**Kick-off: pneumatic balancing manipulator on a floor column**

Small jobbing shops load castings onto mills and drills by hand, two people to a part. They want one person to guide the part while air carries it. The customers have ordinary machines and no automation staff, so their own fitter must be able to erect and mend it. We plan 60 a year.

**Handling**
- Payload 50 kg, in batches of equal parts with parallel sides 280 to 320 mm apart.
- Pick from a pallet deck at 150 mm, and set down on machine beds up to 1.2 m.
- Serve every point from 1.0 to 2.1 m from the column's centre, at all those heights. The part can be turned, and its tool always hangs upright.
- Lifting follows the hand at up to 0.5 m/s. A push of 60 N starts any motion.
- When parked, it holds against 120 N sideways at the tool.
- 300 lifts a shift, one shift, ten years.

**Site**
- Concrete floor, a free patch 600 mm square, 4.2 m clear height.
- Coolant mist and iron dust, 5 to 40 °C.
- Shop air at 0.5 to 0.7 MPa through a G1/2 connection. Few customers have a free mains outlet nearby.
- The fitter's hoist takes 150 kg.

**Safety**
- EN 14238 applies. If air fails or a stop is struck, the part stays up and gripped.
- No single press may drop a hanging part.
- A stop must be in reach at all times.

**Cost**
- Aim for a works cost of 9,000 euros.

We are a general machinery builder with cutting, forming, machining, welding and painting in house. Foundries, forges, moulders, gear cutters, heat treaters, platers and the usual component dealers are within a day's drive.

# The design

**What the arm has to carry**

I estimate 104 kg for elbow, forearm and tool. With the payload that is 154 kg.

- Lift, with 1.4 m links level: 154 × 9.81 × 1.4 = 2.1 kN m. The links' own weight brings it to about 2.25 kN m, or 1.6 kN at their outer end.
- Column top: payload and tool, 91 kg at 2.615 m, give 2.3 kN m. The rest of the arm brings it to about 3.4 kN m.
- Elbow: 91 × 9.81 × 1.05 = 0.94 kN m, about 1.1 with the forearm.

**1. Height from swinging links, not a slide**

A boom on a vertical slide is the obvious rival. With rollers 0.4 m apart, 3.4 kN m presses each end with 8.5 kN. At 1% rolling friction that costs 170 N, against the 60 N allowed. Two parallel links on sealed ball bearings avoid this, and keep the elbow's axis upright.

The links are 1,400 long and swing from 36° below level to 24° above. Travel is 1,400 × (0.5878 + 0.4067) = 1,392 mm. An even 30° swing gives about the same travel but puts the elbow 123 to 131 mm higher.

**2. A second upright joint for the inner ring**

A fixed-length arm serves only a thin ring. A forearm of 1,050 turns under the elbow, from 32° to 318° off the folded position. It hangs below rather than lying on top, which spares headroom and shortens the tube down to the clamp. The mast slews without end, so the ring is closed all round the column.

**3. The cylinder pulls a tail behind the mast**

A cylinder under the links in front would stand on the working side and add its weight to the tilting. So the upper link runs on 360 behind its pivot, and the cylinder pulls it down.

- Size: at 0.5 MPa a 160 bore with a 40 rod pulls 9.4 kN, or 3.4 kN m. The next smaller standard size, 125 with a 32 rod, gives 5.7 kN × 0.36 = 2.06 kN m and can't hold the load.
- Balance: the foot pin lies 320 behind the mast's axis, almost under the tail. The cylinder's lever then follows the load's cosine within 2%, so one pressure serves all heights: about 0.33 MPa loaded and 0.23 empty.
- Stroke: pin to pin runs from 884 to 1,242 mm, which fits a 360 stroke. Its ends stop the lift.

The cylinder stands on the mast's own foot plate. It takes about 2 kN m off the mast above, and the 1.4 left makes at most about 30 MPa at the mast's hand hole, so a 4.5 wall is enough there against 8 in the column.

**4. Sections**

- Upper link: box tube 50 × 60 × 6 in S355. Past the tail plates it carries 1.6 kN × 1.275 m = 2.0 kN m, about 120 MPa. In the lift's plane the lower link only pushes and pulls, so 50 × 50 × 3 does: even all of a sideways forearm's 1.1 kN m of twist makes only about 84 MPa of shear in it.
- Column: 159 × 8 tube. At the edge of its 80 mm hand hole 3.4 kN m makes about 41 MPa, before the local peak.
- Forearm: box tube 60 × 80 × 4, then a bent 48 × 5 tube with a rib under it.

**5. Three swivels of one pattern**

Each has two opposed taper roller bearings, clamped on a spacer that is faced to the measured stack. The fitter has no preload to set. New bearings need a spacer faced to them, so the works must supply both as a set for that housing.

- Slew: 30214, cone backs 188 apart. 3.4 / 0.188 = 18 kN on each.
- Elbow: 30210, 93 apart, 12 kN on each.
- Tool: 32006, mostly hanging load.

At the slew shoulder 3.4 kN m makes about 100 MPa in a 70 mm spindle, and every lift loads it anew. I want no weld there, so spindle and flange are one piece. Cost settles how. From solid bar the slew spindle takes a 92 kg blank for about 16 kg of part. At 60 a year a 42CrMo4 casting, quenched and tempered and then turned, wastes far less. The small tool spindle comes from C45 bar and needs no pattern.

**6. Parking without power**

Spring-applied calipers of 3 kN hold a disc at each swivel, and air frees them. With pad friction of 0.35 the slew brake gives 2 × 0.35 × 3,000 × 0.187 = 393 N m. The elbow's gives 298 and the tool's 216. Polyurethane buffers end the elbow's and the tool's swing.

The lift has no brake yet. A blocking valve at the cylinder traps its air, and a hose-burst valve sits between it and the port.

**7. A clamp that stays centred**

Two 63 mm cylinders pull the jaws inward. Each jaw runs on two profile rails, and two racks on one pinion keep both in step. The pads stand 353 apart when open and 253 when shut.

At the 0.4 MPa that the grip sensor demands, each jaw presses with 1.17 kN. Holding 490 N then takes a friction of 0.21. Friction clamps are given a twofold grip, so 0.42, which oily rubber may not reach. The clamp cylinders must grow to suit the friction measured on oily castings; racks and rails then move outward, and the lifted weight grows. A check valve in each closing port keeps the grip when a line fails.

**8. Air logic instead of electrics**

An electric controller needs a mains outlet, a sealed enclosure and an electrician to fault-find it. Stock air valves on one panel need none of these, and serve the cost aim.

- Letting go takes both release buttons. The circuit reads the hanging weight as cylinder pressure, lowers the part, and opens the jaws only after 1.5 s at rest.
- A stop vents the manifold. Brakes go on, and the lift and jaws keep their air.
- Two stops are on the handle. The upper one rides from 0.70 to 2.09 m, but a short operator reaches only about 1.8 m, and the third stop, on the column at 1.35 m, can be over 2 m away. So the lower one hangs 400 under the upper, on a steel strap, and rides from 0.30 to 1.69 m.
- A 6 litre tank behind a non-return valve leaves air to set a part down.

A 32 mm conduit carries the control tubes along the arm, in free loops round elbow and tool swivel. A 16 mm hose feeds the cylinder.

**How it is made**

- Frame plates and flanges: laser-cut S235 and S355. Joint faces are faced and seats bored after welding.
- Links, column, mast: sawn tube. Handle and forearm tube: bent.
- Housings, pins, caps, bearing spacers: turned.
- Clamp plates and jaws: laser-cut aluminium, to spare lifted weight.
- Cabinet, door, button boxes: folded 1.5 mm sheet.
- Bought: cylinders, calipers, bearings, rails, racks, valves, tank, hoses.

**How it goes together**

1. Weld, machine and paint the frames. Build the swivels on the bench.
2. Anchor the column with eight M16 rods; bolt on slew unit, mast and head.
3. Pin the links to head and elbow bracket, then pin in the cylinder.
4. Bolt on forearm, tool swivel, drop tube, handle and clamp.
5. Hang tank and cabinet; run the hoses. Each caliper is shimmed and screwed on earlier, as soon as its swivel is bolted to mast or forearm.
6. Set both balance pressures, and try every stop and air failure.

For service, hand holes reach the rotary joint and hoses, and each swivel has a grease nipple.

**Check against the brief**

- Payload 50 kg: lift met; 2.25 kN m asked, 3.4 given at 0.5 MPa. Grip not yet.
- Decks at 150 mm to 1.2 m: met; jaw tips travel from 24 to 1,416 mm.
- 1.0 to 2.1 m: met; 0.87 m inside with links level, 2.35 m outside at the lowest point.
- Turning the part, tool upright: met; 300° at the tool swivel, and the links keep the elbow's axis upright.
- Parts 280 to 320 mm: met, 253 to 353.
- Air supply, no mains: met; air alone, through G1/2 fittings. The customer's hose needs a socket for the coupling plug.
- Stop in reach: not shown yet. At the top the handle's lower stop is at 2.09 - 0.40 = 1.69 m, 0.11 m within a short operator's reach of about 1.8 m; to be tested with short operators, and hung lower if they can't press it.
- Floor patch: met, 500 square. Above 1.9 m, cylinder and hose sweep about 0.65 m behind the mast.
- Headroom: met, about 3.7 m over the conduit, which leaves 0.5 m for the taller mast that the rod's lock needs.
- Hoist: met; the welded column, the heaviest unit, is about 102 kg.
- 120 N parked: 150 N by calculation at full reach; pad friction to be tested with coolant on the discs; under 0.28 they need covers. Along a sloping arm the lift's trapped air gives way until its rod has the lock.
- 60 N push: to be tested. With the pressure set at level links, lever error alone takes about 28 N at the bottom. The 32 N left is under 0.007 MPa in the cylinder, so seal friction and regulator error have to be worked out against it.
- 0.5 m/s, mist and dust, 5 to 40 °C, air failure, release and EN 14238: to be tested. The jaws' trapped air can leak away, so the time it holds must be known, and a spring or lock added if it is short.
- Ten years' duty: open. Fatigue at hand holes, spindle shoulders and link welds, and bearing life, must be calculated.
- Works cost: not costed; the parts list must be priced against 9,000 euros before release. Cast spindles, stock valves and plain cut plate serve it.

Trade-offs I accept, save where a change is named:

- The load pressure suits one weight. With a lighter part the arm rises by itself; if it reaches 0.55 m/s, the overspeed valve shuts and it only creeps.
- If a part slips out, the arm can rise by an estimated 0.3 m. Against both rises the lift's rod needs a spring-applied lock, gripping when the part is lost, or when neither a lever on the handle nor both release buttons are held. It lengthens rod, mast and drop tube, must free only once the cylinder's pressure suits what hangs, and must bar release of a held part while it grips, since the cylinder then no longer feels it; the remaining rise has to be tested.
- Closing the shut-off valve empties the tank in about 35 s, so the load must be set down first.
- The load regulator sits in the cabinet, about 2.3 m up, so each new batch weight takes a step and the key. That invites a fall, so regulator and gauge must hang from the mast's foot plate, behind the column at about 1.6 m. On the handle, a torn tube would let the part sink. Behind the column they turn with the mast at head height, so a place close in, clear of the slew disc, and a guard have still to be worked out.
- The conduit may brush the calipers and wear through, so its loops must be moved clear or sleeved there.

**Held back: grip, load setting and a climbing arm**

The model that follows doesn't yet have the larger clamp cylinders, the rod's lock or the lower load regulator. All three hold up its release, because each keeps someone from being hurt.

design.py (build123d, millimetres) builds the pieces and their assembly, and ends with product, the parts list, where each made piece names the folder of its shop programs. Its other words: bodies: what moves as one, the first standing still; joins: how the copies of a body hold; joints: a tree, each at 0 in the pose drawn; stops: copies that meet at the end of a range; loops: pins that close a linkage; couples: gears, screws, belts and cables; cables: drawn only; order: each copy with the way it comes from, and how far; show: about six seconds of the product at work; stands: false if it is held, hung or bolted down; mounted: what a wall, door or bench holds; carries: the load of its use; yearly: how many are made in a year; spec: the ratings, loads, sizes and flows of such a product; drives: what moves each axis; tools: tool points with their payload. Part 1 of 5:

FILE: design.py
"""Column-mounted pneumatic balancing manipulator: slewing mast, parallelogram lift, underslung forearm, two-jaw clamp."""
from collections import namedtuple
from functools import cache
from math import acos, asin, atan2, cos, degrees, dist, hypot, pi, radians, sin, sqrt, tan

from build123d import *


# ---------------------------------------------------------------- pose
SLEW_ANGLE = 34  # the arm's tail from +x
DIP = 30  # the links below level
ELBOW_ANGLE = 32.5  # the forearm from the folded-back direction
TOOL_ANGLE = -93  # the jaws' width from the forearm
HANDLE_ANGLE = -9.5  # the handle is clamped on at any angle
LIFT_DOWN, LIFT_UP = 36, 24  # the links from level; the ends of the cylinder's stroke stop them, the lower with the jaws just off the floor
ELBOW_SWING = (32, 318)  # the forearm from the folded-back direction; the stops keep the handle off the tank and the cabinet
WRIST_SWING = (-230, 70)

# ---------------------------------------------------------------- standard parts
Thread = namedtuple("Thread", "d pitch")
G18, G14, G12, G34 = Thread(9.73, 0.907), Thread(13.16, 1.337), Thread(20.96, 1.814), Thread(26.44, 1.814)  # ISO 228
CLEAR = {4: 4.5, 5: 5.5, 6: 6.6, 8: 9, 10: 11, 12: 13.5, 14: 15.5, 16: 17.5}  # ISO 273
CAP_HEAD = {4: 7, 5: 8.5, 6: 10, 8: 13, 10: 16}
HEXAGON = {8: (13, 5.3, 6.8), 10: (16, 6.4, 8.4), 12: (18, 7.5, 10.8), 14: (21, 8.8, 12.8), 16: (24, 10, 14.8)}  # flats, head, nut
SUNK = 2.24  # an ISO 10642 head, in diameters
Taper = namedtuple("Taper", "name bore od t b c corner roller count angle lean apex reach grams")
BEARING_30214 = Taper("30214", 70, 125, 26.25, 24, 21, 2, 12.9, 20, 16, 14.15, -179.9, 199.4, (412, 838))
BEARING_30210 = Taper("30210", 50, 90, 21.75, 20, 17, 1.5, 9.4, 20, 16, 14.12, -128, 143.5, (178, 362))
BEARING_32006 = Taper("32006", 30, 55, 17, 17, 13, 1, 5.9, 19, 16, 14.06, -76.8, 87.4, (56, 114))
BALL_BORE, BALL_OD, BALL_W, BALL_D, BALL_R = 35, 72, 17, 11.1, 26.75  # 6207-2RS
Seal = namedtuple("Seal", "d od w")
LockNut = namedtuple("LockNut", "size pitch od t washer_od washer_t key")  # DIN 981 nut, DIN 5406 tab washer
Gland = namedtuple("Gland", "d bore flats high stub nut")
GLAND_20, GLAND_25, GLAND_40 = Gland(20, 13, 25, 27, 9, 6), Gland(25, 17, 33, 31, 10, 6), Gland(40, 33, 53, 46, 15, 9)
SLIP = 0.4  # a cut hole over what is welded into it
FACED = 2  # comes off the joint face of each flange after welding, square to the weldment's axis
SHEET, BEND_R, CORNER_GAP = 1.5, 1.5, 0.5  # cabinet, door and button boxes

# ---------------------------------------------------------------- base and column
BASE, BASE_T, BASE_R, DRAIN_D = 500, 20, 40, 120
ANCHOR, ANCHOR_STEP, ANCHOR_HIGH, ANCHOR_WASHER_T = 16, 195, 68, 3
COLUMN_D, COLUMN_WALL, COLUMN_TOP = 159, 8, 1640
GUSSET_T, GUSSET_H, GUSSET_FOOT, GUSSET_HEAD, GUSSET_SNIP = 12, 340, 170, 38, 12
FLANGE_D, FLANGE_T, FLANGE_R = 240, 18, 102.5
COLUMN_BOLT, COLUMN_BOLTS = 14, range(30, 360, 60)
INLET_Z = 1350  # the air inlet, G1/2, with the fixed stop button and the shut-off valve, at the back of the column
HAND_HOLE, COLUMN_HAND_Z, MAST_HAND_Z = 80, 1540, 2010  # at the back, to reach the supply hoses and the rotary joint
HAND_COVER_T, HAND_COVER_H, HAND_COVER_ARC, HAND_SCREW_ARC, HAND_SCREW_STEP = 2, 106, 82, 66, 84

# ---------------------------------------------------------------- the three swivels
# Depths run from the inner face of the spindle's flange: gap to the housing, near and far to the backs of the two cones.
# The cups sit tight by an R7 fit. The load on the cones is axial or turns with them, so they slide on by a g6 fit.
Swivel = namedtuple("Swivel", "bearing seal nut gap near far end od wall length pilot_d flange_d flange_t pilot disc_r tight spacer_od")
SLEW = Swivel(BEARING_30214, Seal(100, 130, 12), LockNut(14, 2, 92, 12, 98, 1.5, 8), 8, 23, 211, 229, 146, 15, 248, 80, 236, 25, 4, 200, 0.085, 80)
ELBOW = Swivel(BEARING_30210, Seal(70, 95, 10), LockNut(10, 1.5, 70, 11, 74, 1.25, 6), 12, 25, 118, 134, 108, 14, 130, 56, 220, 25, 4, 155, 0.07, 60)
WRIST = Swivel(BEARING_32006, Seal(40, 62, 7), LockNut(6, 1.5, 45, 7, 49, 1.25, 5), 3, 12, 89, 101, 73, 13, 110, 48, 136, 20, 10, 116, 0.05, 36)
CONE_PLAY, SPACER_PLAY, BALL_TIGHT = 0.03, 1, 0.01  # play under a cone (g6) and a spacer, and interference round a ball bearing (M7)
SPINDLE_ROOT = 2.5  # the chamfer in the corner between a spindle's flange and its collar
FILLET_CLEAR = 0.2  # the fillet at a spindle's bearing shoulder is this much smaller than the corner of the cone's bore (ISO 355)
NIPPLE, NIPPLE_IN, WRIST_NIPPLE_ANGLE = 6, 12, 110  # a grease nipple in each housing, this far inside the far cup
RELIEF_W, RELIEF_DEEP, KEY_DEEP = 4, 1.5, 3.5
AIR_BORE, PORT_DEEP = 19.2, 16  # through the slew spindle
DISC_T, POST_GAP = 6, 2  # the stop posts end this far off the discs
ELBOW_STOP_R, ELBOW_POST_D, ELBOW_BUFFER = 95, 18, (63, 12, 17)  # a polyurethane ring on a welded post stops the elbow
DOG_T, DOG_REACH, DOG_SCREW_R = 12, (60, 120), (74, 98)  # the steel dog that meets it, screwed through the disc to the spindle
ELBOW_DISC_R, ELBOW_DISC_SCREWS = 72, (60, 120, 240, 300)
WRIST_STOP_R, WRIST_POST_D, WRIST_POST_TIP, WRIST_BUFFER = 80, 16, 9, (20, 12, 8.5)  # a post with a polyurethane sleeve stops the tool
STOP_SCREW, STOP_SCREW_L = 8, 20  # it meets the heads of two screws in the disc
DECK_PREP = 4  # the bevel in which the elbow's housing is welded to its deck
SLEW_Z, SLEW_DISC_Z, RING_SEAT = 1891, 1831, 142
RING_D, RING_T, RING_R, RING_BOLTS = 196, 10, 86, range(15, 360, 60)
COVER_D, COVER_T, COVER_R, COVER_SCREWS, COVER_TAP = 145.5, 3, 68, range(45, 360, 90), 9
UNION_D, UNION_L, EXTENSION = 40, 70, (26, 80)  # the rotary air joint hangs on an extension, level with the hand hole
TORQUE_SCREW, TORQUE_SCREW_ANGLE, TORQUE_SCREW_DOWN = (8, 65), 35, 40  # through the column into a slot of the joint's body

# ---------------------------------------------------------------- air calipers: x outward from the disc's rim
CALIPER_IN, CALIPER_OUT, CALIPER_W, CALIPER_H, CALIPER_SLOT = 25, 42, 72, 96, 18
CALIPER_HOLES = [(22, -20), (22, 20)]
PAD_X, PAD_SIZE, PAD_LIFT, PISTON_D, CALIPER_PORT_Z = -13, (20, 44), 1, 20, -28
SLEW_CALIPER_ANGLE, WRIST_CALIPER_ANGLE = -97, 146.5
BLOCK_L, BRACKET_T = 40, 12
SHIM_T = 3  # under each caliper; one of 1 to 5 mm is picked on assembly, to centre the pads on the disc

# ---------------------------------------------------------------- mast and head
FOOT_SEAT_D, FOOT_SEAT = 244, 1  # spot-faced after welding, square to the mast
FOOT_Z, FOOT_T, FOOT_TIP, FOOT_TIP_W, FOOT_BOLTS = SLEW_Z + SLEW.flange_t - FOOT_SEAT, 20, 400, 140, range(0, 360, 60)
MAST_WALL, MAST_TOP, MAST_BORE, MAST_BOLT = 4.5, 2650, 116, 12
MAST_BOLTS = [-24, 0, 24, 77, 103, 156, 180, 204, 257, 283]
PIVOT_Z, PIVOT_STEP = 3015, 165
CHEEK_T, CHEEK_GAP = 10, 126
HEAD_W, HEAD_SHOULDER, HEAD_TOP, ROOF_W = 170, 80, 145, 116
CYLINDER_X, CYLINDER_Z = 320, 1985
LUG_L, LUG_W, SET_SCREW = 60, 89, (8, 16)  # a set screw holds the pin in the lug
Pin = namedtuple("Pin", "d head groove knurl")
FOOT_PIN, TAIL_PIN, PIN_HEAD_T, PIN_PLAY = Pin(30, 40, 28.6, 0), Pin(35, 42, 33, 9), 5, 0.04
CIRCLIP_T, CIRCLIP_SLOT, CIRCLIP_LAND = 1.5, 1.6, 4  # DIN 471 30 x 1.5 and 35 x 1.5

# ---------------------------------------------------------------- parallelogram
LINK, TAIL, LINK_VENT = 1400, 360, 100
UPPER_TUBE, LOWER_TUBE, TUBE_R = (50, 60, 6), (50, 50, 3), 8  # across, high and wall
BOSS_D, BOSS_L, BOSS_BORE = 96, 116, 64
UPPER_START, LOWER_START = 39, 42  # the tubes are coped to the bosses, and their blunt lips stand this far from the pivots
TAIL_T, TAIL_R, TAIL_ROOT_R, TAIL_NOSE, TAIL_NOSE_R = 10, 48, 62, 125, 8
CAP_D, CAP_T, CAP_SPIGOT, CAP_SCREW, PIVOT_TAP = 85, 8, 46, 10, 22
CAP_FLOAT = 1.5  # the near caps stand off their cheeks, and take up the width of the welded fork
FIXED_CAP_R, FIXED_CAP_SCREWS = 33, (0, 120, 240)  # the far caps are screwed to theirs
PIVOT_L = CHEEK_GAP + 2 * CHEEK_T  # the pin seats in the fixed cap, and ends short of the floating one
SPACER_OD, SPACER_ID = 45, 36
CLIP_PLACES, CLIP_HIGH, CLIP_FLOOR, CONDUIT = (230, 690, 1015, 1300), 28, 5, 32

# ---------------------------------------------------------------- lift cylinder, ISO 15552, 160 x 360; z from its foot pin
BORE, ROD, STROKE, END_W, END_T, TIE_STEP = 160, 40, 360, 180, 50, 140
CLEVIS_H, CLEVIS_IN, CLEVIS_OUT, PISTON_L, ROD_OUT, TIE_D = 55, 90, 170, 100, 125, 16
BARREL_L = STROKE + PISTON_L
END_SWITCH, END_SWITCH_EARLY = (34, 28, 36), 6  # clamped on a tie rod, it feels the piston's magnet this far before the lift's lower end
ROD_THREAD, ROD_THREAD_L, ROD_NUT_T, EYE_L, EYE_W, EYE_D = Thread(36, 2), 72, 18, 125, 43, 80  # ISO 8139 rod eye

# ---------------------------------------------------------------- elbow and forearm
ELBOW_X, ELBOW_DROP = 165, 235  # its axis ahead of the pivots, its flange below the upper one
EAR_R, NOSE, BOX_TOP, NECK_X, NECK_R, FLOOR_BACK, DECK_BACK, DECK_T = 50, 232, -90, -86, 60, 133, 77, 15
LID_W, LID_T, LID_STEP = 116, 3, 96
ELBOW_BOLT_R, ELBOW_BOLTS = 95, [45, 75, 105, 135, 225, 255, 285, 315]
FOREARM, ROOT_TUBE, ROOT_BACK, ROOT_END, ROOT_HEEL, HEEL_T = 1050, (60, 80, 4), 97, 630, (85, 32), 3
ROOT_FLANGE_T, ELBOW_STUD = 23, (10, 70)
END_PLATE, END_PLATE_T, END_PLATE_OVER, VENT_D = (72, 128), 10, 6, 20
NECK_D, NECK_WALL, NECK_BEND, NECK_DOWN, WRIST_DROP = 48, 5, 72, 56, 517
RIB_T, RIB_H, RIB_DROP, RIB_R = 10, 36, 130, 90
ROOT_GUSSET, ROOT_GUSSET_TIP = (180, 30), 5
ROOT_CLIP_X, NECK_CLIP_X = 540, 930
WRIST_BOLT_R, WRIST_BOLTS, WRIST_T = 54, range(0, 360, 90), 18

DROP_D, DROP_WALL, DROP_SOCKET, TOOL_FLANGE_T, TOOL_Z = 70, 3, 12, 13, 364
HANDLE_D, HANDLE_WALL, HANDLE_R, HANDLE_OUT, HANDLE_HALF = 25, 2, 50, 455, 235
HANDLE_TOP, HANDLE_BAR, HANDLE_FOOT, HANDLE_SEAM = 1032, 952, 570, -300  # yoke and loop are butt-welded under a tie
COLLAR_H, COLLAR_R, COLLAR_GAP, COLLAR_EAR, COLLAR_HALF, COLLAR_FILLET = 50, 45, 1.5, 12, 69, 10.5
COLLAR_FLAT = 41  # from the axis; the yoke is welded along it
COLLAR_HOLES = [(y, z) for y in (-58, 58) for z in (-14, 14)]
BOX, BOX_Y, BOX_Z, BOX_FRONT_T, BOX_POST, BOX_SCREW_Y = (54, 290, 50), 155, 755, 5, 20, (-112, 128)
BOX_SPACER = (8, 1.5, BOX[2] - SHEET)  # diameter, wall and length
BUTTON_D, BUTTONS, BOX_GLAND_Z = 22, (-65, 15, 95), 26  # on the operator's side
STOP_DROP, STOP_STRAP_W, STOP_TIE_UP, STOP_SLEEVE = 400, 44, 105, 9  # a further stop hangs this far under the handle's first, where a short operator reaches it
BUTTON_BLOCK, BUTTON_PORT_X, BUTTON_PORT_Z, BUTTON_STUB = (30, 40, 45), 9, (28, 38), 8  # the valve behind each has two sockets on top, the knob's four

# ---------------------------------------------------------------- clamp: the jaws close along y
CLAMP_Y, TOP_PLATE, TOP_PLATE_T = -20, (250, 264), 18
# Under the plate two cylinders stand back to back on a block. Each jaw runs on two rails, and racks on one pinion keep both centred
COMPACT, COMPACT_L, COMPACT_STEP, COMPACT_ROD, COMPACT_OUT, COMPACT_PORT = 75.5, 99, 56.5, 16, 8, 8.2  # compact cylinder 63 x 50
JAW_STROKE, ROD_DOWN = 50, 39  # the rods lie this far under the plate
CENTRE_BLOCK, CENTRE_REACH, CENTRE_SCREWS, CENTRE_TAP = (80, 25), (-66, 38), (-14, 14), 20
GUIDE, GUIDE_L, GUIDE_X, GUIDE_PITCH = (20, 17.5), 260, 101, 60  # profile rail 20, tapped from its underside
CARRIAGE, CARRIAGE_STEEL, CARRIAGE_GAP, CARRIAGE_STEP, CARRIAGE_Y = (44, 77.5, 30), 50.5, 4.6, (32, 36), 90
ARM, ARM_L, ARM_STEP, ARM_TAP = 45, 105, 24, 20
CARRIER_T, CARRIER_CROWN, CARRIER_TOP, CARRIER_SHOULDER = 16, 176, 37, 17
MODULE, PINION_TEETH, PINION_HUB, PINION_PIN, BACKLASH = 1.5, 20, 4, (12, 20), 0.15
RACK, RACK_L, RACK_X, RACK_SCREW_UP, RACK_PLAY = 15, 182, -57, 6, 0.1
TUBE_SLOT, TUBE_SLOT_X = (36, 16), 59
JAW_T, JAW_W, JAW_TOP, JAW_TIP, JAW_HOLES = 15, 312, 58, -126, [(x, y) for x in (-77, 77) for y in (-26, 26)]
JAW_CROWN, JAW_SHOULDER, JAW_NOTCH, JAW_NOTCH_Y, JAW_WINDOW, JAW_WINDOW_Y = 218, -20, (90, 138), -38, (90, 32), 24
BACK_JAW_W, BACK_JAW_TOP, BACK_JAW_TIP, BACK_JAW_CORNER = 286, 40, -160, (20, 35)
JAW_PAD, JAW_PAD_T, JAW_PAD_AT, JAW_PAD_STEP, JAW_PAD_TAP = (56, 66), 4, (108, -90), 36, 10
PAD_PLATE_T, PAD_HOLE = 5, 12  # each pad is bonded to a steel plate
FEELER, FEELER_STEP, FEELER_D, FEELER_STROKE = (40, 50, 24), 38, 10, 6  # a plunger valve between the back jaw's pads feels the work
SLEEVE_AT, SLEEVE_HOLE = (130, -40), 12  # its two tubes pass through the jaw here
SENSOR_AT, SENSOR_STEP, SPLITTER_Z = -92, 24, 422
GUARD, GUARD_T, GUARD_SCREWS, GUARD_TAP = (188, 93), 2, (-17, 77), 12  # a cover on each side of the plate; it ends a finger's room short of the shut carriers

# ---------------------------------------------------------------- cabinet and tank; in the cabinet x is across, y up, z toward the door
CABINET, CABINET_Z, DOOR_DEEP, DOOR_GAP, HINGE_D, HINGE_L, HINGE_PIN = (320, 450, 207), 2272, 17.5, 1, 5, 400, 2.5
RAIL, RAIL_HOLES = (260, 25, 20), [(x, y) for x in (-115, 115) for y in (-150, 150)]
CONDUIT_GLAND, LIFT_GLAND, TANK_GLAND, PILOT_GLAND, BRAKE_GLAND = (0, 42), (90, 35), (132, 30), (132, 72), (-70, 100)  # x and z
BREATHER_AT, BREATHER = (-95, 160), (38, 40)  # x and z, diameter and length: the valves' exhaust air leaves through it
SUPPLY_Y, SUPPLY_HOLE = -202, 20
GAUGES, LOCK_AT, LOCK_D, KEEPER, KEEPER_Z = [(-70, -101), (40, -101)], (106, -8), 19, (20, 30, 3), 198
PANEL, PANEL_T = (290, 370), 6
Valve = namedtuple("Valve", "size ports ears", defaults=[None])  # a block with two ears; ports are x, y and tube
FILTER, FILTER_BOWL, FILTER_KNOB = 70, (54, 115), (40, 55)  # the G1/2 filter regulator's head; its one-way throttle is a module beside it
SERVICE = Valve((115, FILTER, FILTER), [(-71, 0, 12), (35, -20, 12), (35, 4, 12), (35, 24, 4)], [(35, -40), (35, 40)])  # in, out, tank, and a take-off ahead of the throttle
DUMP = Valve((62, 70, 62), [(-14, -22, 12), (14, 22, 12), (-16, 22, 4)])  # in, out, pilot
MANIFOLD = Valve((146, 26, 26), [(-62, 0, 12), (-42, 0, 8), (-26, 0, 6), (-12, 0, 6), (2, 0, 6), (62, 0, 12), (40, 0, 4), (20, 0, 4)])
REGULATOR = Valve((48, 60, 40), [(-14, -22, 6), (14, 22, 6), (14, -22, 4)])  # in, out, gauge
RELAY, RELAY_IN, RELAY_STUB = Valve((76, 76, 55), [(-26, -26, 6)]), (26, -26), 20  # its pilot and its tapped inlet; its outlet points up, at the lift hose's gland
SPOOLS = {name: Valve((18, 88, 35), [(0, 17 * k, tube) for k, tube in ports]) for name, ports in {
    "Brake valve": [(-1, 4), (0, 6), (-2, 6), (2, 6)],  # pilot, in, twin outlet
    "Start valve": [(1, 4), (0, 4), (2, 4)],  # in from the stop button, pilot from the knob, out
    "Two-hand valve": [(-2, 4), (1, 4), (2, 4)],  # out, and both clamp buttons
    "Grip valve": [(-1, 4), (0, 8), (1, 8), (2, 8), (-2, 4)],  # pilot shut, in, to shut, to open, pilot open
    "Dwell timer": [(2, 4), (0, 4), (-1, 4), (-2, 4)],  # in, and three outlets
    "Sense valve": [(2, 4), (1, 4), (-1, 4), (0, 4)],  # the cylinder's pressure in and on, signal in and out
    "Interlock valve": [(-1, 4), (1, 4), (-2, 4), (2, 4), (0, 4)],  # the cylinder's pressure, out when low, out when high, release signal in and on
    "Lowering valve": [(2, 6), (0, 4)],  # from the cylinder, pilot
    "Pilot valve": [(-1, 4), (2, 4), (1, 4)],  # in, out, pilot
    "Load latch": [(2, 4), (0, 4), (1, 4), (-1, 4), (-2, 4)],  # in when reset, in when set, out, pilots to set and to reset
    "Selector valve": [(0, 6), (1, 6), (2, 6), (-1, 4), (-2, 4)],  # no load, load, out, pilots to load and to no load
}.items()}
SHUTTLE = Valve((18, 46, 22), [(0, -15, 4), (0, 15, 4), (0, 0, 4)])  # both inlets, out
DISTRIBUTOR = Valve((28, 50, 22), [(7, 17, 4), (7, -17, 4), (7, 0, 4), (-7, -9, 4), (-7, 9, 4)])  # in, and four outlets
VALVE_FOOT, VALVE_EAR, STUB_H = 6.5, 5, 14
SERVICE_AT, DUMP_AT, MANIFOLD_AT, RELAY_AT = (-62, 100), (-12, 12), (50, -50), (66, 112)
REGULATORS_AT, SPOOLS_AT, SHUTTLE_AT, DISTRIBUTOR_AT = [(55, 12), (112, 12)], [(x, -124) for x in range(-95, 96, 19)], (-120, -102), (125, -102)
HOSE, LIFT_HOSE, THIN, BRAKE_TUBE, SIGNAL = 12, 16, 8, 6, 4  # supply and lift hose, clamp lines, brake and clamp tubes, signal tubes
TANK_D, TANK_L, TANK_DOME, TANK_WALL, TANK_Y, TANK_Z, TANK_BOSS = 150, 346, 30, 3, 230, 2290, 36
TANK_SEAM, DRAIN_BOSS, DRAIN_NIPPLE = (8, 1.5), 6, (17, 30)
RELIEF_VALVE_Z, RELIEF_BOSS = 130, 12  # on the side toward the cylinder
TANK_LUG_Z, TANK_LUG, TANK_HOLES, TANK_BRACKET_T = 83, (56, 120, 6), [(-15, -102), (15, -102)], 8
TANK_HOLE, TANK_WASHER = 11, (21, 4, 8.4)  # wide holes under thick washers take up the brackets' offset
TANK_SHIM, TANK_SHIM_T = (56, 34), 5  # the tank hangs by its upper lug; a shim of 1 to 9 mm is picked to fill the gap at the lower one

# ---------------------------------------------------------------- frames
UP, DOWN = (Align.CENTER, Align.CENTER, Align.MIN), (Align.CENTER, Align.CENTER, Align.MAX)
FLIP, UPRIGHT, SIDEWAYS = Rot(180, 0, 0), Rot(90, 0, 0), Rot(0, 90, 0)  # z goes to -z, -y and +x


def high(z):
    return Pos(0, 0, z)


def spun(angle):
    return Rot(0, 0, angle)


def polar(r, angles):
    return [(r * cos(radians(a)), r * sin(radians(a))) for a in angles]


def at(frame, x=0, y=0, z=0):
    return list((frame * Pos(x, y, z)).position)


def way(frame, x=0, y=0, z=1):
    return [b - a for a, b in zip(at(frame), at(frame, x, y, z))]


def touching(r, d1, d2):
    """The angle between two round stops that meet on a circle."""
    return 2 * degrees(asin((d1 + d2) / 4 / r))


GROUND = Location()
MAST = spun(SLEW_ANGLE)
SLEW_AT = MAST * high(SLEW_Z)
UPPER = MAST * high(PIVOT_Z) * Rot(0, -DIP, 0)
LOWER = MAST * high(PIVOT_Z - PIVOT_STEP) * Rot(0, -DIP, 0)
KNUCKLE = MAST * Pos(-LINK * cos(radians(DIP)), 0, PIVOT_Z - LINK * sin(radians(DIP)))
ELBOW_AXIS = KNUCKLE * Pos(-ELBOW_X, 0, -ELBOW_DROP)
ELBOW_AT = ELBOW_AXIS * spun(ELBOW_ANGLE) * FLIP
FORE = ELBOW_AXIS * spun(ELBOW_ANGLE) * high(-ELBOW.flange_t - ROOT_FLANGE_T)  # on top of the root tube
WRIST_AT = FORE * Pos(FOREARM, 0, -WRIST_DROP - DISC_T - WRIST.flange_t)
WRIST_Z = WRIST_AT.position.Z
DROP_Z = WRIST_Z - WRIST.gap - WRIST.length + 3  # the housing's end stands 3 into the drop tube's flange
TOOL = WRIST_AT * spun(TOOL_ANGLE) * high(-WRIST_Z)
HANDLE = TOOL * spun(HANDLE_ANGLE)
TAIL_X, TAIL_Z = TAIL * cos(radians(DIP)), PIVOT_Z + TAIL * sin(radians(DIP))
CYLINDER = MAST * Pos(CYLINDER_X, 0, CYLINDER_Z) * Rot(0, degrees(atan2(TAIL_X - CYLINDER_X, TAIL_Z - CYLINDER_Z)), 0)
BARREL_Z, FRONT_Z = CLEVIS_H + END_T, CLEVIS_H + END_T + BARREL_L
SHOULDER_Z = FRONT_Z + END_T + ROD_OUT
EXTENDED = hypot(TAIL_X - CYLINDER_X, TAIL_Z - CYLINDER_Z) - SHOULDER_Z - ROD_NUT_T - EYE_L
CABINET_AT = MAST * Pos(0, -COLUMN_D / 2 - RAIL[2], CABINET_Z) * UPRIGHT
PANEL_AT = CABINET_AT * high(SHEET + PANEL_T)
DOOR_Z = CABINET[2] + DOOR_GAP + DOOR_DEEP
DOOR = CABINET_AT * high(DOOR_Z)
HINGE_Z, HINGE_ROOM = CABINET[2] + DOOR_GAP / 2, HINGE_D / 2 + 0.3
HINGE = CABINET_AT * Pos(-CABINET[0] / 2, 0, HINGE_Z)
LOCK = DOOR * Pos(*LOCK_AT)
TANK = MAST * Pos(0, TANK_Y, TANK_Z)
TANK_LUGS = [side * high(TANK_LUG_Z) for side in (Location(), Rot(0, 180, 0))]
RELIEF_PORT = Pos(TANK_D / 2 + RELIEF_BOSS, 0, RELIEF_VALVE_Z) * SIDEWAYS
TANK_END, TANK_FOOT = (TANK_L / 2 + TANK_DOME + boss for boss in (TANK_BOSS, DRAIN_BOSS))
SLEW_CALIPER = MAST * spun(SLEW_CALIPER_ANGLE) * Pos(SLEW.disc_r, 0, SLEW_DISC_Z + DISC_T / 2)
ELBOW_CALIPER = ELBOW_AXIS * spun(180) * Pos(ELBOW.disc_r, 0, DISC_T / 2)
WRIST_CALIPER = TOOL * spun(WRIST_CALIPER_ANGLE) * Pos(WRIST.disc_r, 0, WRIST_Z + WRIST.flange_t + DISC_T / 2) * FLIP
CALIPERS = [SLEW_CALIPER, ELBOW_CALIPER, WRIST_CALIPER]
CALIPER_SEAT = CALIPER_H / 2 + SHIM_T
BLOCK_H = FOOT_Z - SLEW_DISC_Z - DISC_T / 2 - CALIPER_SEAT
PIVOTS = [f * UPRIGHT for f in (UPPER, UPPER * Pos(-LINK, 0, 0) * Rot(0, 180, 0), LOWER, LOWER * Pos(-LINK, 0, 0) * Rot(0, 180, 0))]
PIVOT_ENDS = [p * side for p in PIVOTS for side in (FLIP, Location())]
BOXES = [HANDLE * Plane((BOX_FRONT_T / 2 - HANDLE_OUT, y, BOX_Z), (0, 1, 0), (1, 0, 0)).location for y in (-BOX_Y, BOX_Y)]
CLAMP = TOOL * Pos(0, CLAMP_Y, TOOL_Z - TOP_PLATE_T)  # on the plate's underside
RODS = CLAMP * high(-ROD_DOWN)
JAW_SIDES = [spun(180), GROUND]  # the fork jaw, then the back jaw
CARRIER_Y = CENTRE_BLOCK[1] / 2 + COMPACT_L + COMPACT_OUT + JAW_STROKE
CARRIERS = [RODS * side * Pos(0, CARRIER_Y, 0) * UPRIGHT * Rot(0, 180, 0) for side in JAW_SIDES]  # z = 0 is a carrier's inner face
JAWS = [RODS * side * Pos(0, CARRIER_Y + CARRIER_T + JAW_T, 0) * UPRIGHT for side in JAW_SIDES]  # z = 0 is a jaw's outer face
DOG_ANGLE = 180 - sum(ELBOW_SWING) / 2
DOG_ARC = 360 + ELBOW_SWING[0] - ELBOW_SWING[1] - 2 * degrees(asin(ELBOW_BUFFER[0] / 2 / ELBOW_STOP_R))
WRIST_STOPS = [TOOL_ANGLE + WRIST_CALIPER_ANGLE + end + s * touching(WRIST_STOP_R, CAP_HEAD[STOP_SCREW], WRIST_BUFFER[0]) for s, end in zip((-1, 1), WRIST_SWING)]
FLOOR_Z, DECK_Z = ELBOW_DROP - PIVOT_STEP - EAR_R, ELBOW.gap + ELBOW.length
ELBOW_POST_L, WRIST_POST_L = FLOOR_Z + CHEEK_T - DISC_T - POST_GAP, CALIPER_SEAT + BRACKET_T - DISC_T / 2 - POST_GAP


# ================================================================ shared shapes
def belt(*circles):
    """The face within a taut line round circles (x, y, r), given anticlockwise."""
    pairs = list(zip(circles, circles[1:] + circles[:1]))
    normals = [atan2(b[1] - a[1], b[0] - a[0]) - acos((a[2] - b[2]) / dist(a[:2], b[:2])) for a, b in pairs]
    edges = []
    for (a, b), n, m in zip(pairs, normals, normals[1:] + normals[:1]):
        start, *arc = [(c[0] + c[2] * cos(t), c[1] + c[2] * sin(t), 0) for c, t in ((a, n), (b, n), (b, n + (m - n) % radians(360) / 2), (b, m))]
        edges += [Edge.make_line(start, arc[0]), Edge.make_three_point_arc(*arc)]
    return Face(Wire(edges))


def turned(*profile):
    """A solid of revolution about z from its half section (r, z)."""
    with BuildPart() as part:
        with BuildSketch(Plane.XZ):
            Polygon(*profile, align=None)
        revolve(axis=Axis.Z)
    return part.part


def round_plate(d, t, bore, *patterns):
    """A flange or disc; each pattern is a hole's diameter and its places."""
    with BuildPart() as plate:
        with BuildSketch():
            Circle(d / 2)
            Circle(bore / 2, mode=Mode.SUBTRACT)
            for hole, places in patterns:
                with Locations(*places):
                    Circle(hole / 2, mode=Mode.SUBTRACT)
        extrude(amount=t)
    return plate.part


def countersunk(plate, t, *patterns):
    """Holes for ISO 10642 screws in the top face; each pattern is a screw's size and its places."""
    with BuildPart() as part:
        add(plate)
        for d, places in patterns:
            with Locations(*[(x, y, t) for x, y in places]):
                CounterSinkHole(CLEAR[d] / 2, SUNK * d / 2, counter_sink_angle=90)
    return part.part


def round_tube(d, wall, length):
    with BuildPart() as tube:
        Cylinder(d / 2, length, align=UP)
        Hole(d / 2 - wall)
    return tube.part


def sleeve(od, bore, length):
    out, inner, end = od / 2, bore / 2, length / 2
    half = [(inner, end - 0.5), (inner + 0.5, end), (out - 0.5, end), (out, end - 0.5)]
    return turned(*half, *[(r, -z) for r, z in reversed(half)])


def box_tube(size, start, end):
    """Along x."""
    w, h, wall = size
    with BuildPart() as tube:
        with BuildSketch(Plane.YZ.offset(start)):
            RectangleRounded(w, h, TUBE_R)
            RectangleRounded(w - 2 * wall, h - 2 * wall, TUBE_R - wall, mode=Mode.SUBTRACT)
        extrude(amount=end - start)
    return tube.part


def bent_tube(corners, d, wall, radius):
    with BuildPart() as tube:
        with BuildLine() as path:
            FilletPolyline(*corners, radius=radius)
        with BuildSketch(Plane(corners[0], z_dir=Vector(corners[1]) - Vector(corners[0]))):
            Circle(d / 2)
            Circle(d / 2 - wall, mode=Mode.SUBTRACT)
        sweep(path=path.wire())
    return tube.part


Tray = namedtuple("Tray", "w h deep left floor top bottom")  # left: the depth of the wall at -x; holes are x, y (or z) and diameter


def tray(t):
    """A sheet with four walls folded up, their corners closed to a narrow gap."""
    out = BEND_R + SHEET
    with BuildPart() as part:
        for plane, wide, long in ((Plane.XZ, t.w, t.h), (Plane.YZ, t.h, t.w)):
            with BuildSketch(plane) as channel:
                Rectangle(wide, t.deep, align=(Align.CENTER, Align.MIN))
                fillet(channel.vertices().group_by(Axis.Y)[0], out)
                with Locations((0, SHEET + t.deep)):
                    RectangleRounded(wide - 2 * SHEET, 2 * t.deep, BEND_R, mode=Mode.SUBTRACT)
            extrude(amount=long / 2 - out, both=True)
        with Locations(high(out + 1)):
            with GridLocations(t.w - SHEET, 0, 2, 1):
                Box(SHEET, t.h, t.deep - out - 1, align=UP)
            with GridLocations(0, t.h - SHEET, 1, 2):
                Box(t.w - 2 * SHEET - 2 * CORNER_GAP, SHEET, t.deep - out - 1, align=UP)
        with Locations((-t.w / 2, 0, t.left)):
            Box(2 * SHEET + CORNER_GAP, 2 * t.h, t.deep, align=UP, mode=Mode.SUBTRACT)
        for x, y, d in t.floor:
            with Locations((x, y, SHEET)):
                Hole(d / 2, SHEET)
        for side, holes in ((1, t.top), (-1, t.bottom)):
            for x, z, d in holes:
                with Locations(Pos(x, side * t.h / 2, z) * UPRIGHT):
                    Cylinder(d / 2, 2 * SHEET, mode=Mode.SUBTRACT)
    return part.part


# ================================================================ base and column
ANCHORS = [(i * ANCHOR_STEP, j * ANCHOR_STEP) for i in (-1, 0, 1) for j in (-1, 0, 1) if i or j]
COLUMN_L = COLUMN_TOP - FLANGE_T - BASE_T
UNION_Z = SLEW_Z - SLEW.end - EXTENSION[1]
TORQUE_STOP = spun(TORQUE_SCREW_ANGLE) * Pos(COLUMN_D / 2, 0, UNION_Z - TORQUE_SCREW_DOWN) * SIDEWAYS
HAND_SCREWS = [spun(i * HAND_SCREW_ARC / 2) * Pos(COLUMN_D / 2, 0, j * HAND_SCREW_STEP / 2) * SIDEWAYS for i in (-1, 1) for j in (-1, 1)]


def make_base_plate():
    with BuildPart() as plate:
        with BuildSketch():
            RectangleRounded(BASE, BASE, BASE_R)
            Circle(DRAIN_D / 2, mode=Mode.SUBTRACT)  # drains the column
            with Locations(*ANCHORS):
                Circle(CLEAR[ANCHOR] / 2, mode=Mode.SUBTRACT)
        extrude(amount=BASE_T)
    return plate.part


def tube_with_hand_hole(wall, length, z):
    back = high(z) * spun(90)
    with BuildPart() as tube:
        add(round_tube(COLUMN_D, wall, length))
        with Locations(back * SIDEWAYS):
            Cylinder(HAND_HOLE / 2, COLUMN_D, align=UP, mode=Mode.SUBTRACT)
        with Locations(*[back * place for place in HAND_SCREWS]):
            Cylinder(2, 3 * wall, mode=Mode.SUBTRACT)
    return tube.part


def make_hand_hole_cover():
    with BuildPart() as cover:
        with BuildSketch(Plane.XZ.rotated((0, 0, -HAND_COVER_ARC / 2))):
            with Locations(((COLUMN_D + HAND_COVER_T) / 2, 0)):
                Rectangle(HAND_COVER_T, HAND_COVER_H)
        revolve(axis=Axis.Z, revolution_arc=HAND_COVER_ARC)
        with Locations(*HAND_SCREWS):
            Cylinder(CLEAR[4] / 2, 3 * HAND_COVER_T, mode=Mode.SUBTRACT)
    return cover.part


def make_column():
    with BuildPart() as tube:
        add(tube_with_hand_hole(COLUMN_WALL, COLUMN_L, COLUMN_HAND_Z - BASE_T))
        with Locations(Pos(0, COLUMN_D / 2, INLET_Z - BASE_T) * UPRIGHT):
            Cylinder(G12.d / 2, 3 * COLUMN_WALL, mode=Mode.SUBTRACT)
        with Locations(high(-BASE_T) * TORQUE_STOP):
            Cylinder(TORQUE_SCREW[0] / 2, 3 * COLUMN_WALL, mode=Mode.SUBTRACT)
    return tube.part


def make_gusset():
    with BuildPart() as plate:
        with BuildSketch():
            Polygon((GUSSET_SNIP, 0), (GUSSET_FOOT, 0), (GUSSET_FOOT, GUSSET_SNIP), (GUSSET_HEAD, GUSSET_H), (0, GUSSET_H), (0, GUSSET_SNIP), align=None)
        extrude(amount=GUSSET_T)
    return plate.part


def make_column_flange():
    return round_plate(FLANGE_D, FLANGE_T, SLEW.od + SLIP, (CLEAR[COLUMN_BOLT], polar(FLANGE_R, COLUMN_BOLTS)))


# ================================================================ swivels
DOG_HOLES = [(r, 0) for r in DOG_SCREW_R]
DOG_PLACES = [polar(r, [DOG_ANGLE])[0] for r in DOG_SCREW_R]


def nipple_seat(s):
    return Pos(s.od / 2, 0, round(s.bearing.t - s.far) + NIPPLE_IN) * SIDEWAYS


def housing(s, spigot=None, step=None):
    """Two cup seats back to back, a seal's seat at the flange end, and a lead-in to the far cup. Step and spigot are shoulders for what is welded on."""
    b, top, end = s.bearing, -s.gap, -s.gap - s.length
    out, bore, seat, seal = s.od / 2, s.od / 2 - s.wall, (b.od - s.tight) / 2, s.seal.od / 2
    head = [(step[0] / 2 - 1, top), (step[0] / 2, top - 1), (step[0] / 2, -step[1]), (out, -step[1])] if step else [(out - 1, top), (out, top - 1)]
    foot = [(out, end + spigot[1]), (spigot[0] / 2, end + spigot[1]), (spigot[0] / 2, end + 1), (spigot[0] / 2 - 1, end)] if spigot else [(out, end + 1), (out - 1, end)]
    with BuildPart() as part:
        add(turned(
            (seal + 1, top), *head, *foot,
            (seat + 1.5, end), (seat + 1, end + 0.5), (seat + 1, -s.far - 1), (seat, -s.far), (seat, b.t - s.far), (bore, b.t - s.far),
            (bore, -s.near - b.t), (seat, -s.near - b.t), (seat, top - s.seal.w - 1), (seat + 1, top - s.seal.w), (seal, top - s.seal.w), (seal, top - 1)))
        with Locations(nipple_seat(s)):
            Hole(NIPPLE / 2, s.wall + 1)
    return part.part


def spindle(s, *patterns):
    """In one piece: a flange with its pilot, a collar for the seal, a filleted shoulder, both cone seats, and the lock nut's thread with its keyway."""
    r, pilot, out, collar, t = s.bearing.bore / 2, s.pilot_d / 2, s.flange_d / 2, s.seal.d / 2, s.flange_t
    top, relief, seat, near, far = t + s.pilot, 1 - s.far, r - CONE_PLAY / 2, -s.near - s.bearing.b - 2, s.bearing.b + 2 - s.far
    with BuildPart() as part:
        add(turned(
            (0, top), (pilot - 1, top), (pilot, top - 1), (pilot, t), (out - 1, t), (out, t - 1), (out, 1), (out - 1, 0),
            (collar + SPINDLE_ROOT, 0), (collar, -SPINDLE_ROOT), (collar, 1.5 - s.near), (collar - 0.8, -s.near),
            (seat, -s.near), (seat, near), (r - 0.5, near - 2), (r - 0.5, far + 2), (seat, far),
            (seat, relief + RELIEF_W), (r - RELIEF_DEEP, relief + RELIEF_W), (r - RELIEF_DEEP, relief), (r, relief), (r, 1.5 - s.end), (r - 1.5, -s.end), (0, -s.end)))
        shoulder = part.edges().filter_by(GeomType.CIRCLE).filter_by_position(Axis.Z, -s.near - 1, 1 - s.near)
        fillet(shoulder.sort_by(SortBy.RADIUS)[0], s.bearing.corner - FILLET_CLEAR)
        with BuildSketch(Plane.YZ.offset(r - KEY_DEEP)):
            with Locations((0, -s.end)):
                SlotCenterToCenter(2 * (s.end - s.far + 1), s.nut.key, rotation=90)
        extrude(amount=KEY_DEEP, mode=Mode.SUBTRACT)
        for d, places in patterns:
            with Locations(*[(x, y, t) for x, y in places]):
                Hole(d / 2, t)
    return part.part


def cone_spacer(s):
    return sleeve(s.spacer_od, s.bearing.bore + SPACER_PLAY, s.far - s.near - 2 * s.bearing.b)


def bevelled(plate, t, d, bevel):
    """What stands in the plate's bore is welded in a bevel in the top face, and the weld is dressed flush."""
    r = (d + SLIP) / 2
    with BuildPart() as part:
        add(plate)
        with Locations(high(t)):
            Cone(r, r + bevel, bevel, align=DOWN, mode=Mode.SUBTRACT)
    return part.part


SLEW_HOLES = [(CLEAR[MAST_BOLT], polar(FLANGE_R, FOOT_BOLTS))]
ELBOW_HOLES = [(10, polar(ELBOW_BOLT_R, ELBOW_BOLTS) + [(x, -y) for x, y in DOG_PLACES]), (8, polar(ELBOW_DISC_R, ELBOW_DISC_SCREWS))]
WRIST_HOLES = [(10, polar(WRIST_BOLT_R, WRIST_BOLTS))]


def make_slew_housing():
    with BuildPart() as part:
        add(housing(SLEW, step=(RING_SEAT, SLEW_Z - SLEW_DISC_Z + RING_T)))
        with Locations(*[(x, y, -SLEW.gap - SLEW.length) for x, y in polar(COVER_R, COVER_SCREWS)]):
            Cylinder(2, COVER_TAP, align=UP, mode=Mode.SUBTRACT)
    return part.part


def make_slew_spindle():
    top = SLEW.flange_t + SLEW.pilot
    with BuildPart() as part:
        add(spindle(SLEW, *SLEW_HOLES))
        Hole(AIR_BORE / 2)
        with Locations(high(top - PORT_DEEP / 2), high(PORT_DEEP / 2 - SLEW.end)):
            Cylinder(G12.d / 2, PORT_DEEP, mode=Mode.SUBTRACT)
    return part.part


def make_slew_spacer():
    return cone_spacer(SLEW)


def make_disc_ring():
    return round_plate(RING_D, RING_T, RING_SEAT + SLIP, (8, polar(RING_R, RING_BOLTS)))


def make_slew_disc():
    return round_plate(2 * SLEW.disc_r, DISC_T, RING_SEAT + SLIP, (CLEAR[8], polar(RING_R, RING_BOLTS)))


def make_slew_cover():
    """Keeps the grease in; the rotary joint's extension turns in its hole."""
    return round_plate(COVER_D, COVER_T, EXTENSION[0] + 1, (CLEAR[4], polar(COVER_R, COVER_SCREWS)))


def make_elbow_post():
    with BuildPart() as bar:
        Cylinder(ELBOW_POST_D / 2, ELBOW_POST_L, align=UP)
    return bar.part


def make_wrist_post():
    """z = 0 is the end of its tip, which carries the buffer."""
    r, tip, seat = WRIST_POST_D / 2, WRIST_POST_TIP / 2, WRIST_BUFFER[1]
    return turned((0, 0), (tip - 0.5, 0), (tip, 0.5), (tip, seat), (r, seat), (r, WRIST_POST_L - 1), (r - 1, WRIST_POST_L), (0, WRIST_POST_L))


def make_elbow_housing():
    return housing(ELBOW)


def make_elbow_spindle():
    return spindle(ELBOW, *ELBOW_HOLES)


def make_elbow_spacer():
    return cone_spacer(ELBOW)


def make_elbow_disc():
    return countersunk(round_plate(2 * ELBOW.disc_r, DISC_T, ELBOW.seal.od, (CLEAR[10], DOG_PLACES)), DISC_T, (8, polar(ELBOW_DISC_R, ELBOW_DISC_SCREWS)))


def make_elbow_dog():
    """Its two flanks point at the elbow's axis."""
    slope = tan(radians(DOG_ARC / 2))
    with BuildPart() as dog:
        with BuildSketch() as outline:
            Polygon(*[(x, -x * slope) for x in DOG_REACH], *[(x, x * slope) for x in reversed(DOG_REACH)], align=None)
            fillet(outline.vertices(), 4)
        extrude(amount=DOG_T)
    return countersunk(dog.part, DOG_T, (10, DOG_HOLES))


def make_wrist_housing():
    return housing(WRIST, spigot=(DROP_D, WRIST_T + 3))


def make_wrist_spindle():
    return spindle(WRIST, *WRIST_HOLES)


def make_wrist_spacer():
    return cone_spacer(WRIST)


def make_wrist_disc():
    return round_plate(2 * WRIST.disc_r, DISC_T, WRIST.pilot_d + SLIP, (CLEAR[10], polar(WRIST_BOLT_R, WRIST_BOLTS)), (CLEAR[STOP_SCREW], polar(WRIST_STOP_R, WRIST_STOPS)))


def make_caliper_shim():
    with BuildPart() as shim:
        with BuildSketch():
            RectangleRounded(BLOCK_L - 8, CALIPER_W - 10, 10)
            with Locations(*[(0, y) for _, y in CALIPER_HOLES]):
                Circle(CLEAR[8] / 2, mode=Mode.SUBTRACT)
        extrude(amount=SHIM_T)
    return shim.part


def make_wrist_bracket():
    """Carries the tool's caliper and the post that meets the disc's stops."""
    with BuildPart() as plate:
        with BuildSketch() as outline:
            Polygon((20, -24), (WRIST.disc_r - CALIPER_IN, -CALIPER_W / 2), (WRIST.disc_r + CALIPER_OUT, -CALIPER_W / 2),
                    (WRIST.disc_r + CALIPER_OUT, CALIPER_W / 2), (WRIST.disc_r - CALIPER_IN, CALIPER_W / 2), (20, 24), align=None)
            fillet(outline.vertices().group_by(Axis.X)[-1], 10)
            Circle(WRIST.od / 2, mode=Mode.SUBTRACT)
            with Locations((WRIST_STOP_R, 0)):
                Circle((WRIST_POST_D + SLIP) / 2, mode=Mode.SUBTRACT)
            with Locations(*[(WRIST.disc_r + x, y) for x, y in CALIPER_HOLES]):
                Circle(CLEAR[8] / 2, mode=Mode.SUBTRACT)
        extrude(amount=BRACKET_T)
    return plate.part


# ================================================================ mast and head
MAST_L = MAST_TOP - FLANGE_T - FOOT_Z - FOOT_T
SUPPLY_Z = CABINET_Z + SUPPLY_Y
LUG_H = CYLINDER_Z - FOOT_Z - FOOT_T
FIXED_CAP_HOLES = polar(FIXED_CAP_R, FIXED_CAP_SCREWS)


def make_foot_plate():
    """Under the mast, with a tongue for the cylinder and a tab for the caliper."""
    tip, corner = FOOT_TIP_W / 2 - 20, FOOT_TIP - 20
    with BuildPart() as plate:
        with BuildSketch():
            add(belt((0, 0, FLANGE_D / 2), (corner, -tip, 20), (corner, tip, 20)))
            with Locations(spun(SLEW_CALIPER_ANGLE)):
                RectangleRounded(SLEW.disc_r + CALIPER_OUT + 4, CALIPER_W + 8, 10, align=(Align.MIN, Align.CENTER))
                with Locations(*[(SLEW.disc_r + x, y) for x, y in CALIPER_HOLES]):
                    Circle(CLEAR[8] / 2, mode=Mode.SUBTRACT)
            Circle((SLEW.pilot_d + SLIP) / 2, mode=Mode.SUBTRACT)
            with Locations(*polar(FLANGE_R, FOOT_BOLTS)):
                Circle(CLEAR[MAST_BOLT] / 2, mode=Mode.SUBTRACT)
        extrude(amount=FOOT_T)
        Cylinder(FOOT_SEAT_D / 2, FOOT_SEAT, align=UP, mode=Mode.SUBTRACT)
    return plate.part


def make_caliper_block():
    with BuildPart() as block:
        Box(BLOCK_L, CALIPER_W, BLOCK_H, align=UP)
        with Locations(*[(0, y) for _, y in CALIPER_HOLES]):
            Hole(CLEAR[8] / 2)
    return block.part


def make_mast():
    with BuildPart() as tube:
        add(tube_with_hand_hole(MAST_WALL, MAST_L, MAST_HAND_Z - FOOT_Z - FOOT_T))
        with Locations(Pos(0, -COLUMN_D / 2, SUPPLY_Z - FOOT_Z - FOOT_T) * UPRIGHT):
            Cylinder(SUPPLY_HOLE / 2, 3 * MAST_WALL, mode=Mode.SUBTRACT)
    return tube.part


def make_mast_flange():
    return round_plate(FLANGE_D, FLANGE_T, MAST_BORE, (CLEAR[MAST_BOLT], polar(FLANGE_R, MAST_BOLTS)))


def make_cylinder_lug():
    with BuildPart() as lug:
        with BuildSketch():
            Circle(LUG_L / 2)
            Rectangle(LUG_L, LUG_H, align=(Align.CENTER, Align.MAX))
            Circle(FOOT_PIN.d / 2, mode=Mode.SUBTRACT)
        extrude(amount=LUG_W / 2, both=True)
        with Locations(SIDEWAYS):
            Cylinder(SET_SCREW[0] / 2, LUG_L, align=UP, mode=Mode.SUBTRACT)
    return lug.part

def make_cabinet_rail():
    with BuildPart() as rail:
        Box(*RAIL, align=DOWN)
        with Locations(*{(x, 0) for x, _ in RAIL_HOLES}):
            Hole(4)
    return rail.part


def make_tank_bracket():
    with BuildPart() as plate:
        with BuildSketch() as outline:
            Rectangle(TANK_LUG[0], TANK_Y - TANK_D / 2 - 8, align=(Align.CENTER, Align.MIN))
            fillet(outline.vertices().group_by(Axis.Y)[-1], 6)
            Circle(COLUMN_D / 2, mode=Mode.SUBTRACT)
            with Locations(*[(x, TANK_Y + y) for x, y in TANK_HOLES]):
                Circle(4, mode=Mode.SUBTRACT)
        extrude(amount=TANK_BRACKET_T)
    return plate.part


def make_tank_shim():
    with BuildPart() as shim:
        with BuildSketch():
            RectangleRounded(*TANK_SHIM, 6)
            with Locations(*[(x, 0) for x, _ in TANK_HOLES]):
                Circle(CLEAR[8] / 2, mode=Mode.SUBTRACT)
        extrude(amount=TANK_SHIM_T)
    return shim.part


def make_head_cheek():
    foot = MAST_TOP + FLANGE_T - PIVOT_Z
    with BuildPart() as plate:
        with BuildSketch() as outline:
            side = [(HEAD_W / 2, foot), (HEAD_W / 2, HEAD_SHOULDER), (ROOF_W / 2, HEAD_TOP)]
            Polygon(*side, *[(-x, y) for x, y in reversed(side)], align=None)
            fillet(outline.vertices().group_by(Axis.Y)[-1], 6)
            with Locations((0, 0), (0, -PIVOT_STEP)):
                Circle(CAP_SPIGOT / 2, mode=Mode.SUBTRACT)
                with Locations(*FIXED_CAP_HOLES):
                    Circle(3, mode=Mode.SUBTRACT)
        extrude(amount=CHEEK_T)
    return plate.part


def make_head_roof():
    with BuildPart() as plate:
        Box(ROOF_W, CHEEK_GAP, CHEEK_T, align=UP)
    return plate.part


# ================================================================ links and pivots
def link_tube(size, start):
    with BuildPart() as tube:
        add(box_tube(size, start - LINK, -start))
        with Locations(UPRIGHT, Pos(-LINK, 0, 0) * UPRIGHT):
            Cylinder(BOSS_D / 2, BOSS_L, mode=Mode.SUBTRACT)
    return tube.part


def make_upper_tube():
    with BuildPart() as tube:
        add(link_tube(UPPER_TUBE, UPPER_START))
        with Locations(*[(-x, 0, UPPER_TUBE[1] / 2) for x in CLIP_PLACES]):
            Hole(2.5, UPPER_TUBE[2] + 1)
    return tube.part


def make_lower_tube():
    with BuildPart() as tube:
        add(link_tube(LOWER_TUBE, LOWER_START))
        with Locations(Pos(LINK_VENT - LINK, 0, -LOWER_TUBE[1] / 2) * FLIP):
            Hole(2, LOWER_TUBE[2] + 1)  # vents the tube while it is welded
    return tube.part


def make_link_boss():
    """Two seats for 6207 bearings."""
    out, seat, end = BOSS_D / 2, (BALL_OD - BALL_TIGHT) / 2, BOSS_L / 2
    half = [(BOSS_BORE / 2, end - BALL_W), (seat, end - BALL_W), (seat, end - 1), (seat + 1, end), (out - 1, end), (out, end - 1)]
    return turned(*half, *[(r, -z) for r, z in reversed(half)])


def make_tail_plate():
    nose = TAIL_R - TAIL_NOSE_R
    with BuildPart() as plate:
        with BuildSketch():
            add(belt((TAIL, 0, TAIL_R), (0, 0, TAIL_ROOT_R), (TAIL_NOSE_R - TAIL_NOSE, nose, TAIL_NOSE_R), (TAIL_NOSE_R - TAIL_NOSE, -nose, TAIL_NOSE_R), (0, 0, TAIL_ROOT_R)))
            Circle((BOSS_D + SLIP) / 2, mode=Mode.SUBTRACT)
            with Locations((TAIL, 0)):
                Circle(TAIL_PIN.d / 2, mode=Mode.SUBTRACT)
        extrude(amount=TAIL_T)
    return plate.part


PIVOT_D = BALL_BORE - 0.02  # g6


def make_pivot_pin():
    r, end = PIVOT_D / 2, PIVOT_L / 2
    with BuildPart() as pin:
        add(turned((0, end), (r - 1, end), (r, end - 1), (r, 1 - end), (r - 1, -end), (0, -end)))
        with Locations(high(end), FLIP * high(end)):
            Hole(CAP_SCREW / 2, PIVOT_TAP)
    return pin.part


def make_pivot_spacer():
    return sleeve(SPACER_OD, SPACER_ID, BOSS_L - 2 * BALL_W)


CAP_Z = CHEEK_GAP / 2 + CHEEK_T
SPIGOT_L = CAP_Z - BOSS_L / 2


def cap(spigot_l):
    """Its spigot carries the pin in the cheek and clamps the bearing's inner ring."""
    out, spigot, bore, end = CAP_D / 2, (CAP_SPIGOT - PIN_PLAY) / 2, BALL_BORE / 2 + 0.01, -spigot_l
    hole, sunk = CLEAR[CAP_SCREW] / 2, SUNK * CAP_SCREW / 2
    return turned((sunk, CAP_T), (out - 1.5, CAP_T), (out, CAP_T - 1.5), (out, 0), (spigot, 0), (spigot, end + 0.8), (spigot - 0.8, end),
                  (bore + 0.5, end), (bore, end + 0.5), (bore, 0), (hole, 0), (hole, CAP_T - sunk + hole))


def make_pivot_cap():
    return cap(SPIGOT_L + CAP_FLOAT)


def make_fixed_cap():
    """Places the link in the fork, and keeps the pin from turning."""
    return countersunk(cap(SPIGOT_L), CAP_T, (6, FIXED_CAP_HOLES))


TAIL_GRIP, FOOT_GRIP, PIN_FLOAT = UPPER_TUBE[0] + 2 * TAIL_T, CLEVIS_OUT, 1  # the float takes up the width of a welded fork
EYE_SPACER_T = 3


def clevis_pin(pin, grip):
    """Headed, with a circlip groove past its grip; z = 0 is under the head. A knurled seat there keeps it from turning."""
    r, tight, head, groove = (pin.d - PIN_PLAY) / 2, (pin.d + PIN_PLAY) / 2, pin.head / 2, -grip - PIN_FLOAT
    end = groove - CIRCLIP_SLOT - CIRCLIP_LAND
    seat = [(tight, 0), (tight, -pin.knurl), (r, -pin.knurl - 0.5)] if pin.knurl else [(r, 0)]
    return turned((0, PIN_HEAD_T), (head - 1, PIN_HEAD_T), (head, PIN_HEAD_T - 1), (head, 0), *seat, (r, groove),
                  (pin.groove / 2, groove), (pin.groove / 2, groove - CIRCLIP_SLOT), (r, groove - CIRCLIP_SLOT), (r, end + 1), (r - 1, end), (0, end))


def make_tail_pin():
    return clevis_pin(TAIL_PIN, TAIL_GRIP)
